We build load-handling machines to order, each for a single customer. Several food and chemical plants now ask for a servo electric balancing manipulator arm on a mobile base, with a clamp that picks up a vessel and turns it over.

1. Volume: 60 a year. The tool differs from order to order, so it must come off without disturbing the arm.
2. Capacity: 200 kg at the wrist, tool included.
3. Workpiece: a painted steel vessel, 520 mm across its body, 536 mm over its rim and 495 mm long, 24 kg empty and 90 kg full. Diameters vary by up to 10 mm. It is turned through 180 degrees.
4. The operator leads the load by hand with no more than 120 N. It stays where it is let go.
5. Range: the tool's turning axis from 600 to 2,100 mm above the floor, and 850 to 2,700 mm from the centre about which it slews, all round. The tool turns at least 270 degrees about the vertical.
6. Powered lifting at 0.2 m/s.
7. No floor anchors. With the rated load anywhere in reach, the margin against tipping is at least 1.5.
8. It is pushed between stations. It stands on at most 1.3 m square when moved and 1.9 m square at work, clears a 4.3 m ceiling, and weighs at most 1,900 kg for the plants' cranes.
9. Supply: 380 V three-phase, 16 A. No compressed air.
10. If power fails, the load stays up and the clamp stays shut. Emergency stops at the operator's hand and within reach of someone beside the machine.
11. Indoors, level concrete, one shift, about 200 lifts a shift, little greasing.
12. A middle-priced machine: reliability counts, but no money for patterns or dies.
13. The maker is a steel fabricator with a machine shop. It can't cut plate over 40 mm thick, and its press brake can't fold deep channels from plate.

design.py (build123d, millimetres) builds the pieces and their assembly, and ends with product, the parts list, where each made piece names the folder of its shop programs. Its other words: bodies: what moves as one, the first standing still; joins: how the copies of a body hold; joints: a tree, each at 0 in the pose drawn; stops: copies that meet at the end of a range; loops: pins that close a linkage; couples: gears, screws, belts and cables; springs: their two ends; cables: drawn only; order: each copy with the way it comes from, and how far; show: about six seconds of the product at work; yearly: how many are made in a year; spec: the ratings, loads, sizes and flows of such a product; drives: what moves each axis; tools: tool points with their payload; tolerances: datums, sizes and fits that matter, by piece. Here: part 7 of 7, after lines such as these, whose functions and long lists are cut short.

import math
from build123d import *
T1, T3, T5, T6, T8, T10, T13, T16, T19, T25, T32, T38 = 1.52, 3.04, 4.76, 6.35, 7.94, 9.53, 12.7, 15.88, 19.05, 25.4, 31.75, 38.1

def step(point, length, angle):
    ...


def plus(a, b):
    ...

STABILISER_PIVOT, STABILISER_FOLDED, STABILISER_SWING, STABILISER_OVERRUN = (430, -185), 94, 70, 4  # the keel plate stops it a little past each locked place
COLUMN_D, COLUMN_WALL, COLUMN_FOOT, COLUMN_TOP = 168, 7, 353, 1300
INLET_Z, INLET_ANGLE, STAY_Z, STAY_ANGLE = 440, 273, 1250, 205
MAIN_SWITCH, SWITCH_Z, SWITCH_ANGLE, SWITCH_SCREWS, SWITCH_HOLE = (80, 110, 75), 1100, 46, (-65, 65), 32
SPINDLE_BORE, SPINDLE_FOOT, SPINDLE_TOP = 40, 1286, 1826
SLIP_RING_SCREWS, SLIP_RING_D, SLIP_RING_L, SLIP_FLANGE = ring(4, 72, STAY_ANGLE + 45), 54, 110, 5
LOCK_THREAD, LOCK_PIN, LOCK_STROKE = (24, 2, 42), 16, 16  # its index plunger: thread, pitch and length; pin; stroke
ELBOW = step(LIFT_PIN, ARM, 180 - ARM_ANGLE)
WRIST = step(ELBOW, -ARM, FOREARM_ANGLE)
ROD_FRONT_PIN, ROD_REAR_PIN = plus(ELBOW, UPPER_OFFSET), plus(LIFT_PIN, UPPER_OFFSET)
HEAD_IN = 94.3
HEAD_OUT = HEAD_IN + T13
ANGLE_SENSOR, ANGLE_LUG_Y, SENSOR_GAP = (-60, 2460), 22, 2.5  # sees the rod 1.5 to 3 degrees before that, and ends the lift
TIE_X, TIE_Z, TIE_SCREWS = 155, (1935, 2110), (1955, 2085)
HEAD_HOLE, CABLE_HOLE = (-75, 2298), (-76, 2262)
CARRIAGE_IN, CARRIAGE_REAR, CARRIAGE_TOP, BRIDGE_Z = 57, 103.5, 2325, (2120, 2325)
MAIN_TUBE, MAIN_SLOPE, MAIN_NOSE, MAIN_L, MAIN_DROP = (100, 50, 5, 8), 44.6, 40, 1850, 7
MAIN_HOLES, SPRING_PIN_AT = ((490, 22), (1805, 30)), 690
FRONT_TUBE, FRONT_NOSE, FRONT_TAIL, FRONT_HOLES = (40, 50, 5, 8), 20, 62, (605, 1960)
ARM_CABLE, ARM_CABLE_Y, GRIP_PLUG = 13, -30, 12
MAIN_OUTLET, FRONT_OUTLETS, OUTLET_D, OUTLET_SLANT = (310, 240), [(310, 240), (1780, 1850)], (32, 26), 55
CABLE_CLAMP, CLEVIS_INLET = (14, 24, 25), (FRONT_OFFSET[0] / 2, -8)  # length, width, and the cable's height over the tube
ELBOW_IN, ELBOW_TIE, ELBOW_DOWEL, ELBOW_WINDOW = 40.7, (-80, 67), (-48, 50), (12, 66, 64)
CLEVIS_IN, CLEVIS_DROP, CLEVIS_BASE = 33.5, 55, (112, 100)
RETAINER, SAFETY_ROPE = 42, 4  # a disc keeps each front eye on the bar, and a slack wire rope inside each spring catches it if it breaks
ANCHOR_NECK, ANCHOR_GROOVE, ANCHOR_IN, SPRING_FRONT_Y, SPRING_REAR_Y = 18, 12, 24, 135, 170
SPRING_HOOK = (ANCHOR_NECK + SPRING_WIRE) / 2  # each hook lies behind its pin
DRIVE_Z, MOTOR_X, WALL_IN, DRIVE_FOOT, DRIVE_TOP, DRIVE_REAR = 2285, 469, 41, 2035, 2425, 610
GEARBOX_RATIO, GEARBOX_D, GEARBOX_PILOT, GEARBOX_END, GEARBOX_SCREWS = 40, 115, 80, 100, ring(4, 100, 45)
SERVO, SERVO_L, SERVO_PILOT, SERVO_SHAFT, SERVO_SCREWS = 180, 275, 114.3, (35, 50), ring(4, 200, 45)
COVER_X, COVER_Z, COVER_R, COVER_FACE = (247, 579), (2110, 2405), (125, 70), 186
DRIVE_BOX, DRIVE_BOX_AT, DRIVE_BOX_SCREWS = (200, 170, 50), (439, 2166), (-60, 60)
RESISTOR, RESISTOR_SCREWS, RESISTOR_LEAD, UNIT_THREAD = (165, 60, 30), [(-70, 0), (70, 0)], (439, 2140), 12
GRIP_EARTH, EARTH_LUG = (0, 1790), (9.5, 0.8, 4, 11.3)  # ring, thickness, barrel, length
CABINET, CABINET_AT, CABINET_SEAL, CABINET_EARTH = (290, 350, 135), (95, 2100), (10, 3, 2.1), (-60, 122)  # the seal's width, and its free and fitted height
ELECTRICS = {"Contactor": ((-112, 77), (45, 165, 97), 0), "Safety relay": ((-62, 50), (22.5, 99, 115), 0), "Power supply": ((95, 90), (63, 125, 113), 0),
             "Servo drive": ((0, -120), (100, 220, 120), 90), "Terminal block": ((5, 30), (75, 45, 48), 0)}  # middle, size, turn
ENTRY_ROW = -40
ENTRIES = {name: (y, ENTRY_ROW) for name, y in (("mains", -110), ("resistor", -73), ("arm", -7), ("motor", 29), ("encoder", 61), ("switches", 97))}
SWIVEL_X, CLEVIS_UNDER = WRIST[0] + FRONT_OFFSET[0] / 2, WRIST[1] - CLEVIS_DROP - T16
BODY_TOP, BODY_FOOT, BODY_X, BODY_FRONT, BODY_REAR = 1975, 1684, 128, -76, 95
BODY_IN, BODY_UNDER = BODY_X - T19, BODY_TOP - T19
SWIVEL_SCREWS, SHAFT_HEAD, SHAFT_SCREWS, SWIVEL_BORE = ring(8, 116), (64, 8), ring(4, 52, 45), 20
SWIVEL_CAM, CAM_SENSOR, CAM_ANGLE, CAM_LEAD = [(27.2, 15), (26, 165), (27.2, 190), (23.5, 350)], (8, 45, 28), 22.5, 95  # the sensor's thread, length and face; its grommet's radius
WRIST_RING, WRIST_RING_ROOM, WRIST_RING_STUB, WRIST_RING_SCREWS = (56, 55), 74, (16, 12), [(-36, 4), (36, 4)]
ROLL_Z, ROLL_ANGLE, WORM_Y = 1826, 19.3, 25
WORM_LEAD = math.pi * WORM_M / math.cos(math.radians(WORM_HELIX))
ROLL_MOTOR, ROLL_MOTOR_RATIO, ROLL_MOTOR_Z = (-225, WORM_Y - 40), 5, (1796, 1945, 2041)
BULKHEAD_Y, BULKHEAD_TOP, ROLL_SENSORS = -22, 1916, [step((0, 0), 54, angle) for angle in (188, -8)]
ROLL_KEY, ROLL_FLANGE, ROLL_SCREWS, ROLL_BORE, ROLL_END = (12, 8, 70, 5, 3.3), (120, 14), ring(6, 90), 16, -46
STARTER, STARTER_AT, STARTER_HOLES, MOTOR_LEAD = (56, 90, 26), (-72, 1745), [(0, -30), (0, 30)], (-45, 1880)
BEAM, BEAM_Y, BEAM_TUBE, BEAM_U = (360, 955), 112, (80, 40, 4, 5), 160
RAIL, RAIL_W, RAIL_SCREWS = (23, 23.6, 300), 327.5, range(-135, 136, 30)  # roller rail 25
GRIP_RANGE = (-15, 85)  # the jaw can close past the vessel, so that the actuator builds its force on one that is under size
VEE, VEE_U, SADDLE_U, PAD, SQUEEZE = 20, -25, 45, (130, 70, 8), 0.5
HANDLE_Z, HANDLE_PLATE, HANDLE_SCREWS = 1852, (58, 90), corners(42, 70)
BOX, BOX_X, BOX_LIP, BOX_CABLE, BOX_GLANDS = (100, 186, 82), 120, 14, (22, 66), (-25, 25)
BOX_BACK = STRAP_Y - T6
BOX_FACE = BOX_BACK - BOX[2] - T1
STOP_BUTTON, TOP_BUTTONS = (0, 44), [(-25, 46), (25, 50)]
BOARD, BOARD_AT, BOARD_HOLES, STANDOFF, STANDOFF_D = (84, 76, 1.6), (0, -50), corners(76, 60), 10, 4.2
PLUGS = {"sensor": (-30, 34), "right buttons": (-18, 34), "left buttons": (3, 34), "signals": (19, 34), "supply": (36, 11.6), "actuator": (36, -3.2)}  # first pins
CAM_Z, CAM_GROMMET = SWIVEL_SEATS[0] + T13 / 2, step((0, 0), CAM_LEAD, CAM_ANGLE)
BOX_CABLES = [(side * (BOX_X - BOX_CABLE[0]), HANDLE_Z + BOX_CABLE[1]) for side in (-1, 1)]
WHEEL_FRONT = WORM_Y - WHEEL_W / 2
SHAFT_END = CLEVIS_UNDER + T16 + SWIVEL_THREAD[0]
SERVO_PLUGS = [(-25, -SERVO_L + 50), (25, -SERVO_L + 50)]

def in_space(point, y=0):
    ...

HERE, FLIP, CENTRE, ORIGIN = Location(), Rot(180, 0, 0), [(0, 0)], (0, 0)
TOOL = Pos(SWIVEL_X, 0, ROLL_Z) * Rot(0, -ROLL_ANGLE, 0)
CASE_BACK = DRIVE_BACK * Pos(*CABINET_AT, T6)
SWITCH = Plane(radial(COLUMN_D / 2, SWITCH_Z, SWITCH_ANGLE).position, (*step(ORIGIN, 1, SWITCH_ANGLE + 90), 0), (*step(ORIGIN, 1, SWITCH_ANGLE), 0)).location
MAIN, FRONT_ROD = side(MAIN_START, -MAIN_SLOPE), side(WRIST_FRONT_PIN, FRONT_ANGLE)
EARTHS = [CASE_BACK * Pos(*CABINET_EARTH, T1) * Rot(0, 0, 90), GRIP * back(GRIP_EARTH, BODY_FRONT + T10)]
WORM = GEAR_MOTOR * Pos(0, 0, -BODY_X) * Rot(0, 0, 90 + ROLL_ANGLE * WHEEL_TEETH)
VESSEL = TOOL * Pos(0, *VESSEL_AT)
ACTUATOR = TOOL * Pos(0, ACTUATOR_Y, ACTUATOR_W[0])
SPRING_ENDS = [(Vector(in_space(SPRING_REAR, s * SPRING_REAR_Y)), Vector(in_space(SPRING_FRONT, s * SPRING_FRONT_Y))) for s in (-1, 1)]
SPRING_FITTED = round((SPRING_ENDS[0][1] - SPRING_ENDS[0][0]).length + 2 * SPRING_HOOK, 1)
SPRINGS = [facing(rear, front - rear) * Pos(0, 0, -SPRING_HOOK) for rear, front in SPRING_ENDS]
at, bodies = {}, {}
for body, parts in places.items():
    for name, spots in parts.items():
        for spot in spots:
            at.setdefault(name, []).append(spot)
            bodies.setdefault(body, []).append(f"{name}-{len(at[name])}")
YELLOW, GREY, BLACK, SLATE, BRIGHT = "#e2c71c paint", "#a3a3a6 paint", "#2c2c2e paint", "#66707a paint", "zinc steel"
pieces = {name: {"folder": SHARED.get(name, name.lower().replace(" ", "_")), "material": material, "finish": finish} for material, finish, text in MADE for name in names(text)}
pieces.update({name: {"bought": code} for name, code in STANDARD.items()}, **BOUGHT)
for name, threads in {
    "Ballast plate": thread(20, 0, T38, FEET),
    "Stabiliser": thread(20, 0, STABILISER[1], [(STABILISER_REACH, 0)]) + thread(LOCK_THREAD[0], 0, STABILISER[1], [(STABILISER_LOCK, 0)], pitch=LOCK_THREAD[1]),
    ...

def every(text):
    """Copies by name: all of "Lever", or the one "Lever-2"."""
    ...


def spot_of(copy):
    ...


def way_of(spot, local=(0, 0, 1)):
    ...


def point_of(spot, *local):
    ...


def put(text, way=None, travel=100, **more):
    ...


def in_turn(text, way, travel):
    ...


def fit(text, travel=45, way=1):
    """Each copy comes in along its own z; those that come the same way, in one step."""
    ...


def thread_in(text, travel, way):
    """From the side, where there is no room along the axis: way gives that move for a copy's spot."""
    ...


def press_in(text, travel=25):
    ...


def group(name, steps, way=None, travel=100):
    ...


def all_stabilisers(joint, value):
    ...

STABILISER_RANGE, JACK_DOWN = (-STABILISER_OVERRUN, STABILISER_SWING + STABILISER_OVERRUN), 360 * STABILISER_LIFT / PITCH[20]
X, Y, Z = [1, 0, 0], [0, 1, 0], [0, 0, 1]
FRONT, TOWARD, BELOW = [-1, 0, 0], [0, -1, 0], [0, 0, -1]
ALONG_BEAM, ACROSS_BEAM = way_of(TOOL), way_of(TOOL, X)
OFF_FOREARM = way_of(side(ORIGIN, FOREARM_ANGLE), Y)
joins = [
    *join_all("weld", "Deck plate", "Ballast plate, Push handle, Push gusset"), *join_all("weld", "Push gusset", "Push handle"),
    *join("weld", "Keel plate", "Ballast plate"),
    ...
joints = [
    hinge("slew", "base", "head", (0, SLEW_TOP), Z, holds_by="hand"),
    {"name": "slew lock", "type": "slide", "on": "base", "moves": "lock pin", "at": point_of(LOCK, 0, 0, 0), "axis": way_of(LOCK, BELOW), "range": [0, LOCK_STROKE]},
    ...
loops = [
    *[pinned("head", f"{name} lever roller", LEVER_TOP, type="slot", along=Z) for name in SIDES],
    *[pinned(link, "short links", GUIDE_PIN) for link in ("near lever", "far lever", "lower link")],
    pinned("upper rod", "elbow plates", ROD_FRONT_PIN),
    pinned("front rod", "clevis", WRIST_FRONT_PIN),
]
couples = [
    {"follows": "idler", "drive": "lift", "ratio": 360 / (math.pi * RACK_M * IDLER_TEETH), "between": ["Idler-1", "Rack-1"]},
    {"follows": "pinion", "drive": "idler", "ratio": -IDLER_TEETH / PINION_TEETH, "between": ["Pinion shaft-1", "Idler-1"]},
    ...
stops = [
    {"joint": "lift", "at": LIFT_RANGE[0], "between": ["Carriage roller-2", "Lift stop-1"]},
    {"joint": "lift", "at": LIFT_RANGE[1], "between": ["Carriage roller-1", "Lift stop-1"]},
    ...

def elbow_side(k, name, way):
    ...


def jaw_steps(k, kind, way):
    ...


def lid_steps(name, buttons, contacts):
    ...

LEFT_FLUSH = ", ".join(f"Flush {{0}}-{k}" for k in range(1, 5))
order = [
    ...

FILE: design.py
    *put("Drive box", TOWARD), *thread_in("Drive box screw", 10, lambda spot: [0, 0, -80]), *thread_in("Cover grommet", 10, lambda spot: [0, 0, -80]),
    *group("resistor", [*put("Drive box lid"), *fit("Braking resistor"), *fit("Resistor screw", 10)], BELOW, 45), *fit("Drive lid screw", 10),
    *group("forearm", [*put("Forearm tube"), *put("Sleeve web", OFF_FOREARM), *fit("Sleeve tie"), *put("Near sleeve", TOWARD), *put("Far sleeve", Y),
                       *put("Elbow pad-1, Link pad-1", TOWARD), *put("Elbow pad-2, Link pad-2", Y), *put("Wrist boss", TOWARD), *press_in("Wrist bearing", 35)], OFF_FOREARM, 150),
    *fit("Link pin", 110), *fit("Link shim, Link circlip, Keeper screw-2", 15), *elbow_side(2, "far", Y),
    *group("front rod", [*put("Front tube"), *put("Drop boss, Wrist front boss", TOWARD), *put("Drop strap-1", TOWARD), *put("Drop strap-2", Y),
                         *press_in("Front rod bearing"), *fit("Outlet grommet, Cable clamp-2, Cable clamp-3", 15)], TOWARD, 120),
    *elbow_side(1, "near", TOWARD), *fit("Elbow pin, Rod front pin, Drop pin", 110), *fit("Elbow shim, Rod front shim, Drop shim, Elbow circlip, Rod front circlip, Drop circlip, Keeper screw-3", 20),
    *group("clevis", [
        *put("Clevis base"), *put("Near clevis cheek, Far clevis cheek", Z), *fit("Swivel dog, Clevis grommet"), *put("Swivel shaft", Z, 220), *fit("Shaft screw"), *fit("Seal ring", 130),
        *group("swivel", [*put("Swivel housing"), *fit("Swivel cup, Swivel cone-2"), *press_in("Swivel seal"), *fit("Swivel post")], BELOW, 130),
        *put("Swivel cam", BELOW, 70), *fit("Swivel cone-1, Tab washer, Swivel nut"), *put("Drive sleeve", BELOW, 40)], BELOW),
    *fit("Wrist pin, Wrist front pin", 100), *fit("Wrist shim, Wrist front shim, Wrist circlip, Wrist front circlip, Keeper screw-4, Keeper screw-5", 15),
    *put("Spring-1", TOWARD, 150), *put("Spring-2", Y, 150), *fit("Eye retainer, Retainer screw", 20),
    *group("gripper", [
        *put("Body rear"), *put("Motor side", FRONT), *put("Bulkhead", TOWARD), *put("Gear lid", Z), *put("Cap side", X), *put("Body top", Z), *put("Worm wheel", BELOW, 240),
        *group("roll shaft", [*put("Roll shaft"), *put("Roll bearing outer-2, Roll bearing inner-2", TOWARD, 150), *in_turn("Rear spacer, Roll shim-2", TOWARD, 130), *fit("Roll key", 12)], Y, 150),
        *in_turn("Roll shim-1, Front spacer", TOWARD, 100), *put("Roll bearing outer-1, Roll bearing inner-1", TOWARD, 60), *in_turn("Roll nut", TOWARD, 50), *fit("Roll switch, Roll switch nut", 80), *fit("Motor grommet, Top grommet"),
        *put("Wrist ring stator, Wrist ring rotor", Z, 80), *fit("Wrist ring screw", 60),
        *put("Worm", FRONT, 270, lead=WORM_LEAD, at=list(WORM.position)),
        *put("Worm bearing outer-1, Worm bearing inner-1", X, 30), *put("Worm bearing outer-2, Worm bearing inner-2", FRONT, 150), *press_in("Worm shim"), *fit("Worm cap, Worm cap screw, Filler plug"), *fit("Worm key", 10),
        *put("Roll gearbox, Roll gearbox cap, Roll gearbox hub, Roll motor, Roll motor cowl, Roll rotor", FRONT, 140), *thread_in("Gear motor bolt", 27, lambda spot: [0, round(3 * (spot.position.Y - WORM_Y)), 0]),
        *in_turn("Sump gasket, Sump plate", BELOW, 30), *fit("Sump screw")], BELOW, 130),
    *thread_in("Swivel screw", 35, lambda spot: [round(spot.position.X - SWIVEL_X), 120 if spot.position.Y > 1 else -120, 0]), *fit("Swivel sensor, Swivel sensor nut", 50),
    *group("body front", [*put("Body front"), *fit("Front grommet, Starter, Starter screw, Earth lug-2, Earth screw-2, Force sensor, Sensor screw")], TOWARD, 60), *fit("Front screw"),
    *group("handle mount", [*put("Handle strap"), *fit("Handle stem, Stem plate")], TOWARD, 30), *fit("Strap screw", 20),
    *group("right box", [*put("Right box"), *press_in("Standoff"), *fit("Handle board", 90), *fit("Board screw", 10)], TOWARD, 100), *put("Left box", TOWARD), *fit("Box screw", 10),
    *fit("Gland, Gland nut", 12), *press_in("Box grommet", 100),
    *lid_steps("left", "Stop button, " + LEFT_FLUSH.format("button"), "Stop contacts, " + LEFT_FLUSH.format("contacts")),
    *lid_steps("right", "Raised button, Flush button-5", "Raised contacts, Flush contacts-5"), *fit("Lid screw", 10),
    *group("handlebar", [*put("Handlebar"), *put("Handle post", TOWARD)], TOWARD, 60), *fit("Clamp plate, Handle screw"),
    *group("clamp", [
        *put("Beam plate"), *put("Beam tube, Beam tab", Y), *put("Rail strip", ALONG_BEAM, 300), *put("Jaw strip", [-v for v in ALONG_BEAM], 120), *put("Rail, Rail block", Y),
        *[{**fit(", ".join(copy for k, copy in enumerate(every("Rail screw")) if (RAIL_SCREWS[k % len(RAIL_SCREWS)] > 20) == (shift < 0)))[0],
           "aside": dict.fromkeys(every("Rail block"), [round(shift * v, 2) for v in ALONG_BEAM])} for shift in (GRIP_RANGE[1] + 5, -GRIP_RANGE[1] / 2)],
        *group("fixed jaw", [*put("Fixed plate"), *jaw_steps(1, "Fixed", [-v for v in ALONG_BEAM])], Y, 30), *fit("Fixed plate screw"),
        *put("Actuator, Actuator rod", Y), *fit("Rear eye bolt, Rear eye nut"),
        *group("moving jaw", [*put("Slide plate"), *put("Slide tab", TOWARD), *jaw_steps(2, "Moving", ALONG_BEAM)], Y), *fit("Block screw"), *thread_in("Front eye bolt, Front eye nut", 42, lambda spot: [round(200 * v) for v in ALONG_BEAM])], Y, 30),
    *fit("Beam screw"), *put("Vessel", [-v for v in ACROSS_BEAM], 500),
]


def cable(d, *points, finish="black rubber"):
    """Points are (body, place, direction)."""
    return {"d": d, "finish": finish, "through": [[body, [round(v, 1) for v in place], list(way)] for body, place, way in points]}


def on_link(body, frame, way, *points):
    return [(body, point_of(frame, *point), way_of(frame, way)) for point in points]


def in_gripper(x, y, z, way):
    return "gripper", (SWIVEL_X + x, y, z), way


def in_cabinet(x, y, z, way):
    return on_link("head", CASE_BACK, way, (x, y, T1 + z))[0]


def entry(name, way=1):
    """Through its gland into the cabinet, or out of it."""
    return [in_cabinet(*ENTRIES[name], z, [0, 0, way]) for z in (-T1 - T6 - 30, -T1)][::way]


def unit_face(name, axis, way):
    """Where an electric unit ends along x (axis 0) or y (1), looking that way."""
    middle, size, turn = ELECTRICS[name]
    return middle[axis] + way * size[axis ^ bool(turn)] / 2


def jumper(d, first, second, axis, line, z):
    """Straight from one unit to the other."""
    way = math.copysign(1, ELECTRICS[second][0][axis] - ELECTRICS[first][0][axis])
    ends = [(unit_face(name, axis, look), line)[::1 - 2 * axis] for name, look in ((first, way), (second, -way))]
    return cable(d, *[in_cabinet(*end, z, [way * v for v in (X, Y)[axis]]) for end in ends])


def at_unit(name, unit_name, way, z=38):
    """Where a cable from this entry meets a unit; way is 1 if it runs toward the unit."""
    look = math.copysign(1, ENTRY_ROW - ELECTRICS[unit_name][0][1])
    return in_cabinet(ENTRIES[name][0], unit_face(unit_name, 1, look), z, [0, -way * look, 0])


def at_outlet(body, link, tube, hole, clamp, way):
    """From inside a tube, aslant through its far wall and along to the clamp, or the other way."""
    along, (run, rise) = math.copysign(1, clamp - hole), step(ORIGIN, 1, OUTLET_SLANT)
    points = [((hole - along * 55, 0, 8), (along, 0, 0)), ((hole, 0, (tube[2] - tube[1]) / 2), (along * run, 0, -rise)), ((clamp, 0, -tube[1] / 2 - CABLE_CLAMP[2]), (along, 0, 0))]
    return [on_link(body, link, [way * v for v in heading], point)[0] for point, heading in points][::way]


def on_board(plug, pin=0, way=Y):
    x, z = plus(BOARD_AT, PLUGS[plug])
    return in_gripper(BOX_X + x + 2 * pin, BOX_BACK - STANDOFF - BOARD[2], HANDLE_Z + z, way)

def to_plug(plug, way=BELOW):
    """Down the box behind the buttons' contacts."""
    body, (x, y, z), _ = on_board(plug)
    return [(body, (x, y - 14, z + 50), way), (body, (x, y - 17, z + 14), way), on_board(plug, way=Y if way == BELOW else TOWARD)]


def to_earth(body, k):
    return on_link(body, EARTHS[k], FRONT, (EARTH_LUG[3], 0, EARTH_LUG[2] / 2))


def into_box(x, z):
    return [in_gripper(x, BODY_FRONT + T10 + 3, z, TOWARD), in_gripper(x, BOX_BACK - 8, z, TOWARD)]


# Electrics
# 380 V, three phases and earth, 16 A fused at the plant: inlet, main switch on the column, 5 x 2.5 mm2, slip ring, spindle bore, contactor with its breaker, 12 A.
#   Servo drive, 6 A and 18 A peak: the servo's windings (4.5 A), its 24 V brake (1 A) and its encoder, by two cables; the braking resistor;
#     on its limit inputs the lift switches, 8 mm before the stops, and in series with the upper one the angle switch; on a free input the reach switch.
#     It refuses to lift more than 105 kg in the clamp.
#   Starter in the gripper, 2.4 A: the roll motor (1.6 A) and its brake by the rectifier. Each direction input (24 V, 5 mA) is fed from its roll switch's PNP output
#     through a high-side transistor on the handle board, so that the switch ends that way whatever the board asks.
# 24 V 10 A from the power supply, ahead of the contactor: safety relay and drive logic.
# 24 V behind the safety relay: contactor coil, the drive's two STO channels, and the handle board (5 A fuse) with the grip actuator; roll switches and swivel sensor.
#   Handle board: 5 V for its controller, bridge amplifier and CAN; reads the force sensor, the swivel sensor and eight buttons, sends the lift speed to the drive,
#     sets the starter's inputs, and runs the grip actuator (4 A): two relays choose the way, and a transistor switches the current.
#     Lift and roll run only while the enabling button is held, and lift a load only once the actuator's current has shown it clamped.
#     The roll runs only where the upright beam clears the forearm: with the clamp across the arm (swivel -10 to 15, 165 to 190), and with it pointing outward
#     unless the drive reports the arm drawn in. A sensor without signal, or a broken lead, bars it.
#     The jaw opens only by two release buttons, one in each box, in series with the relay's coil, and while the drive reports the load set down.
#     The actuator locks itself without power.
# The stop button's two NC contacts go to the safety relay, which cuts lift, roll and grip; both spring brakes fall in. So does the main switch, from the floor.
# The arm cable is a hybrid: 4 x 1.5 for 380 V, 2 x 1.5 for 24 V, two stop pairs and CAN. It runs from the cabinet's terminal block to the wrist's slip ring,
#   whose 12 leads go on to the starter's junction terminals; no cable is twisted.
# Earth: the inlet's shell bonds the column, a lug each the drive housing and the gripper, and each motor and the braking resistor has its own conductor.
ENTRY_Y = {name: CABINET_AT[0] + y for name, (y, _) in ENTRIES.items()}
ENTRY_Z = CABINET_AT[1] + ENTRIES["mains"][1]
cables = [
    cable(12, *on_link("base", at["Mains inlet"][0], BELOW, (0, 0, -20)), ("base", (0, 0, INLET_Z + 70), Z), ("base", (0, 0, SWITCH_Z - 80), Z), *on_link("base", SWITCH, Z, (0, -7, -COLUMN_WALL - 4))),
    cable(12, *on_link("base", SWITCH, BELOW, (0, 7, -COLUMN_WALL - 4)), ("base", (0, 0, SPINDLE_FOOT - SLIP_RING_L), Z)),
    cable(12, ("head", (0, 0, SPINDLE_FOOT + 8), Z), ("head", (0, 0, SPINDLE_TOP), Z), ("head", (50, 0, SPINDLE_TOP + 50), X), ("head", (130, 0, SPINDLE_TOP + 50), X),
          ("head", (183, 0, TIE_Z[0]), Z), ("head", (183, 0, DRIVE_FOOT - 20), Z), ("head", (228, 0, ENTRY_Z), X), *entry("mains"), at_unit("mains", "Contactor", 1)),
    # In the cabinet: contactor to supply, drive and terminals; supply to safety relay and drive; safety relay to coil, drive and terminals; CAN
    jumper(6, "Contactor", "Power supply", 0, 140, 40), jumper(6, "Contactor", "Servo drive", 1, -97, 60),
    cable(6, in_cabinet(-94, unit_face("Contactor", 1, -1), 25, TOWARD), in_cabinet(-60, -24, 25, X), in_cabinet(-24, unit_face("Terminal block", 1, -1), 25, Y)),
    jumper(4, "Power supply", "Safety relay", 0, 85, 35), jumper(4, "Power supply", "Servo drive", 1, 80, 70),
    jumper(4, "Safety relay", "Contactor", 0, 50, 35), jumper(5, "Safety relay", "Servo drive", 1, -58, 60), jumper(5, "Safety relay", "Terminal block", 0, 30, 20),
    jumper(4, "Terminal block", "Servo drive", 1, 12, 20),
    *[cable(d, at_unit(name, "Servo drive", -1), *entry(name, -1), ("head", (MOTOR_X + plug + 35, ENTRY_Y[name] + 70, ENTRY_Z), Y),
            ("head", (MOTOR_X + plug, GEARBOX_END - SERVO_PLUGS[0][1], DRIVE_Z - SERVO / 2 - 24), Z)) for name, d, plug in (("motor", 10, -25), ("encoder", 7, 25))],
    cable(7, *[("head", in_space(RESISTOR_LEAD, y), Y) for y in (-COVER_FACE - (DRIVE_BOX[1] - RESISTOR[1]) / 2, -WALL_IN + 5)], ("head", (RESISTOR_LEAD[0] + 60, ENTRY_Y["resistor"], 2100), X),
          *entry("resistor"), at_unit("resistor", "Servo drive", 1)),
    cable(3, in_cabinet(unit_face("Contactor", 0, 1), 155, 12, X), in_cabinet(CABINET_EARTH[0], 143, 3, TOWARD), *to_earth("head", 0), finish="green plastic"),
    cable(3, in_gripper(STARTER_AT[0] + STARTER[0] / 2, -56, STARTER_AT[1] + 25, X), *to_earth("gripper", 1), finish="green plastic"),
    *[cable(4, *start, ("head", (400, ENTRY_Y["switches"], ENTRY_Z + 50 + 5 * k), X), *[in_cabinet(*step(ENTRIES["switches"], 3, 90 * k), z, Z) for z in (-T1 - T6 - 30, 0)],
            at_unit("switches", "Servo drive", 1, 18 + 5 * k))
      for k, start in enumerate([*[[*on_link("head", spot, Z, (0, 0, 42)), ("head", (spot.position.X + 45, 175, spot.position.Z), X)] for spot in at["Reach switch"] + at["Lift switch"]],
                                 [*on_link("head", at["Angle switch"][0], Z, (0, 0, 42)), ("head", (CABLE_HOLE[0], 78, ANGLE_SENSOR[1] - 30), BELOW), ("head", (CABLE_HOLE[0], 78, CABLE_HOLE[1] + 25), BELOW),
                                  *[("head", (CABLE_HOLE[0], y, CABLE_HOLE[1] + 8), Y) for y in (HEAD_IN, HEAD_OUT + 3)], ("head", (CABLE_HOLE[0] + 50, 172, CABLE_HOLE[1] + 8), X)]])],
    cable(ARM_CABLE, at_unit("arm", "Terminal block", -1, 30), *entry("arm", -1), ("head", (400, 115, ENTRY_Z + 15), FRONT),
          ("head", (200, 135, CABLE_HOLE[1] - 40), FRONT), ("head", (CABLE_HOLE[0] + 45, 150, CABLE_HOLE[1] - 4), FRONT),
          ("head", (CABLE_HOLE[0], HEAD_OUT, CABLE_HOLE[1] - 2), TOWARD), ("head", (CABLE_HOLE[0], CARRIAGE_IN + 15, CABLE_HOLE[1] - 2), TOWARD), ("head", (-28, 23, 2203), BELOW),
          *on_link("main arm", MAIN, FRONT, *[(x, ARM_CABLE_Y, 0) for x in (MAIN_L + 5, MAIN_L - 100, SPRING_PIN_AT)]), *at_outlet("main arm", MAIN, MAIN_TUBE, *MAIN_OUTLET, 1),
          ("elbow plates", in_space(plus(ELBOW, (-25, -10)), 80), FRONT), *at_outlet("front rod", FRONT_ROD, FRONT_TUBE, *FRONT_OUTLETS[1], -1),
          *at_outlet("front rod", FRONT_ROD, FRONT_TUBE, *FRONT_OUTLETS[0], 1),
          # The wrist's loop hangs beside the forearm, with the slack that it needs when the forearm swings in past the upright
          *on_link("front rod", FRONT_ROD, (-0.5, -0.87, -0.1), (175, -40, -55)), *on_link("front rod", FRONT_ROD, (-0.87, -0.5, -0.2), (120, -115, -68)),
          ("clevis", in_space(plus(WRIST, (-15, -35)), 85), (-0.87, 0, 0.5)),
          ("clevis", in_space(plus(WRIST, CLEVIS_INLET), CLEVIS_IN + 6), TOWARD), ("clevis", (SWIVEL_X, 0, WRIST[1] - CLEVIS_DROP + SHAFT_HEAD[1]), BELOW),
          ("clevis", (SWIVEL_X, 0, SHAFT_END + WRIST_RING_STUB[1] + 1), BELOW)),
    cable(10, in_gripper(*step(ORIGIN, WRIST_RING[0] / 2, 215), BULKHEAD_TOP + 22, (-0.82, -0.57, 0)), in_gripper(-62, -53, 1885, BELOW), in_gripper(-62, -53, STARTER_AT[1] + STARTER[1] / 2, BELOW)),
    cable(3, *on_link("gripper", at["Swivel sensor"][0], Z, (0, 0, CAM_SENSOR[1])), *[in_gripper(*CAM_GROMMET, z, BELOW) for z in (BODY_TOP + 20, BODY_UNDER - 2)],
          in_gripper(CAM_GROMMET[0] - 10, BULKHEAD_Y, BULKHEAD_TOP + 18, TOWARD), in_gripper(60, -48, 1880, BELOW), in_gripper(STARTER_AT[0] + STARTER[0] / 2, -48, STARTER_AT[1] + 30, FRONT)),
    cable(9, in_gripper(STARTER_AT[0] - 7, -45, STARTER_AT[1] + STARTER[1] / 2, Z), in_gripper(STARTER_AT[0] - 7, -45, MOTOR_LEAD[1] - 30, Z),
          in_gripper(-BODY_IN, *MOTOR_LEAD, FRONT), in_gripper(-BODY_X - 3, *MOTOR_LEAD, FRONT),
          in_gripper(-BODY_X - 32, -74, MOTOR_LEAD[1], TOWARD), in_gripper(ROLL_MOTOR[0] + 34, -105, MOTOR_LEAD[1], FRONT), in_gripper(ROLL_MOTOR[0] - 60, -105, 1890, FRONT), in_gripper(ROLL_MOTOR[0] - 100, ROLL_MOTOR[1] - 46, 1900, Y)),
    *[cable(4, in_gripper(x, WHEEL_FRONT - 44, ROLL_Z, TOWARD), in_gripper(STARTER_AT[0] + STARTER[0] / 2, -53, STARTER_AT[1] + x / 4, FRONT)) for x, _ in ROLL_SENSORS],
    *[cable(8, in_gripper(STARTER_AT[0] + (-18, 23)[k], -60, STARTER_AT[1] + STARTER[1] / 2, Z), in_gripper(x * 0.7, -40, z + 10, [2 * k - 1, 0, 0]), *into_box(x, z),
            *([in_gripper(-BOX_X, BOX_FACE + 42.5, HANDLE_Z + STOP_BUTTON[1] + 8, TOWARD)], to_plug("supply"))[k]) for k, (x, z) in enumerate(BOX_CABLES)],
    *[cable(3, *on_link("gripper", spot_of(copy), BELOW, (0, 0, -42.5)), on_board("right buttons", k)) for k, copy in enumerate(every("Raised contacts, Flush contacts-5"))],
    *[cable(3, *on_link("gripper", spot_of(copy), BELOW, (0, 0, -42.5)), in_gripper(-BOX_X + 2 * k, BOX_BACK - 14, HANDLE_Z + 30, Z),
            in_gripper(BOX_CABLES[0][0], BOX_BACK - 6, BOX_CABLES[0][1], Y), in_gripper(BOX_CABLES[0][0], BODY_FRONT + T10 + 3, BOX_CABLES[0][1], Y),
            in_gripper(0, -52, 1925, X), *into_box(*BOX_CABLES[1]), on_board("left buttons", k)) for k, copy in enumerate(every("Flush contacts")[:4])],
    cable(4, in_gripper(0, BODY_FRONT, HANDLE_Z + 20, Y), in_gripper(30, -50, HANDLE_Z + 30, X), in_gripper(BOX_CABLES[1][0] - 20, -50, BOX_CABLES[1][1] - 20, X), *into_box(BOX_CABLES[1][0], BOX_CABLES[1][1] - 6), *to_plug("sensor")),
    cable(5, in_gripper(STARTER_AT[0] + STARTER[0] / 2, -58, STARTER_AT[1] + 35, X), in_gripper(40, -58, HANDLE_Z + 10, X), *into_box(BOX_CABLES[1][0] + 5, BOX_CABLES[1][1]), *to_plug("signals")),
    cable(5, *to_plug("actuator", Z)[::-1], in_gripper(BOX_CABLES[1][0], BOX_BACK - 8, BOX_CABLES[1][1] + 5, Y), in_gripper(BOX_CABLES[1][0], BODY_FRONT + T10 + 3, BOX_CABLES[1][1] + 5, Y),
          in_gripper(15, -60, ROLL_Z, FRONT),
          *on_link("beam", TOOL, Y, (0, ROLL_END + 2, 0), (0, BEAM_Y + T10, 0)), *on_link("beam", ACTUATOR, Z, (30, 0, -40), (46, 0, 18))),
    # The safety ropes are looped round both pins and are long enough for the longest spring; drawn taut
    *[cable(SAFETY_ROPE, *on_link("head", spring, Z, (0, 0, SPRING_HOOK + ANCHOR_NECK / 2)), *on_link("main arm", spring, Z, (0, 0, SPRING_FITTED - SPRING_HOOK - ANCHOR_NECK / 2)), finish=BRIGHT)
      for spring in SPRINGS],
]

product = {
    "name": "Servo electric balancing manipulator on a mobile base, 200 kg, with a rolling vessel clamp",
    "yearly": 60,
    "pieces": pieces,
    "bodies": bodies,
    "joins": joins,
    "joints": joints,
    "loops": loops,
    "couples": couples,
    "stops": stops,
    "springs": [*[{"copy": f"Spring-{k}", "from": ["head", list(rear)], "to": ["main arm", list(front)]} for k, (rear, front) in enumerate(SPRING_ENDS, 1)],
                {"copy": "Rod spring-1", "from": ["upper rod", in_space(ROD_FRONT_PIN, T19 / 2)], "to": ["elbow plates", in_space(ROD_FRONT_PIN, ELBOW_IN)]}],
    "cables": cables,
    "tolerances": {"together": [["Rack", "Carriage bridge"]]},  # screwed together, they are reamed for their dowels as a pair
    "order": order,
    "drives": [
        {"joint": "lift", "by": ["Servo-1", "Servo rotor-1"], "rated": 30000, "peak": 36000, "speed": 26.7, "brake": True},  # the gearbox's 330 Nm set the rating, the drive's limit the peak
        {"joint": "roll", "by": ["Roll motor-1", "Roll rotor-1"], "rated": 350, "peak": 600, "speed": 42, "brake": True},
        {"joint": "grip", "by": ["Actuator-1", "Actuator rod-1"], "rated": 2500, "peak": 2500, "speed": 7, "brake": True},
    ],
    # The filled vessel; with the gripper's 86 kg it stays within the rating, which includes the gripper. It must be lifted only with all four stabilisers swung out and all eight feet set down; nothing bars a lift without them yet.
    # The machine is moved on its castors only when empty, with the stabilisers folded, and with slew and reach locked.
    "tools": [{"on": "Fixed jaw-1", "at": point_of(VESSEL, VEE_U, 0, 0), "payload_kg": 90}],
    "show": [
        {"move": all_stabilisers("stabiliser pin", LOCK_STROKE), "seconds": 0.1},
        {"move": all_stabilisers("stabiliser", STABILISER_SWING), "seconds": 0.6},
        {"move": {**all_stabilisers("stabiliser pin", 0), **all_stabilisers("stabiliser jack", JACK_DOWN)}, "seconds": 0.4},
        {"move": {"lift": 110}, "seconds": 1.3},
        {"move": {"slew": -50, "reach": 9, "swivel": 45}, "seconds": 1.5},
        {"move": {"roll": ROLL_ANGLE + 90}, "seconds": 1.2},
        {"move": {"roll": ROLL_ANGLE, "lift": 140}, "seconds": 1},
        {"move": {"grip": 60}, "seconds": 0.6},
        {"move": {"grip": 0}, "seconds": 0.4},
        {"move": {"slew": 0, "reach": 0, "swivel": 0, "roll": 0, "lift": 0}, "seconds": 1.5},
    ],
    "spec": {"grams": 1500000, "volts": 380, "watts": 2800},
}
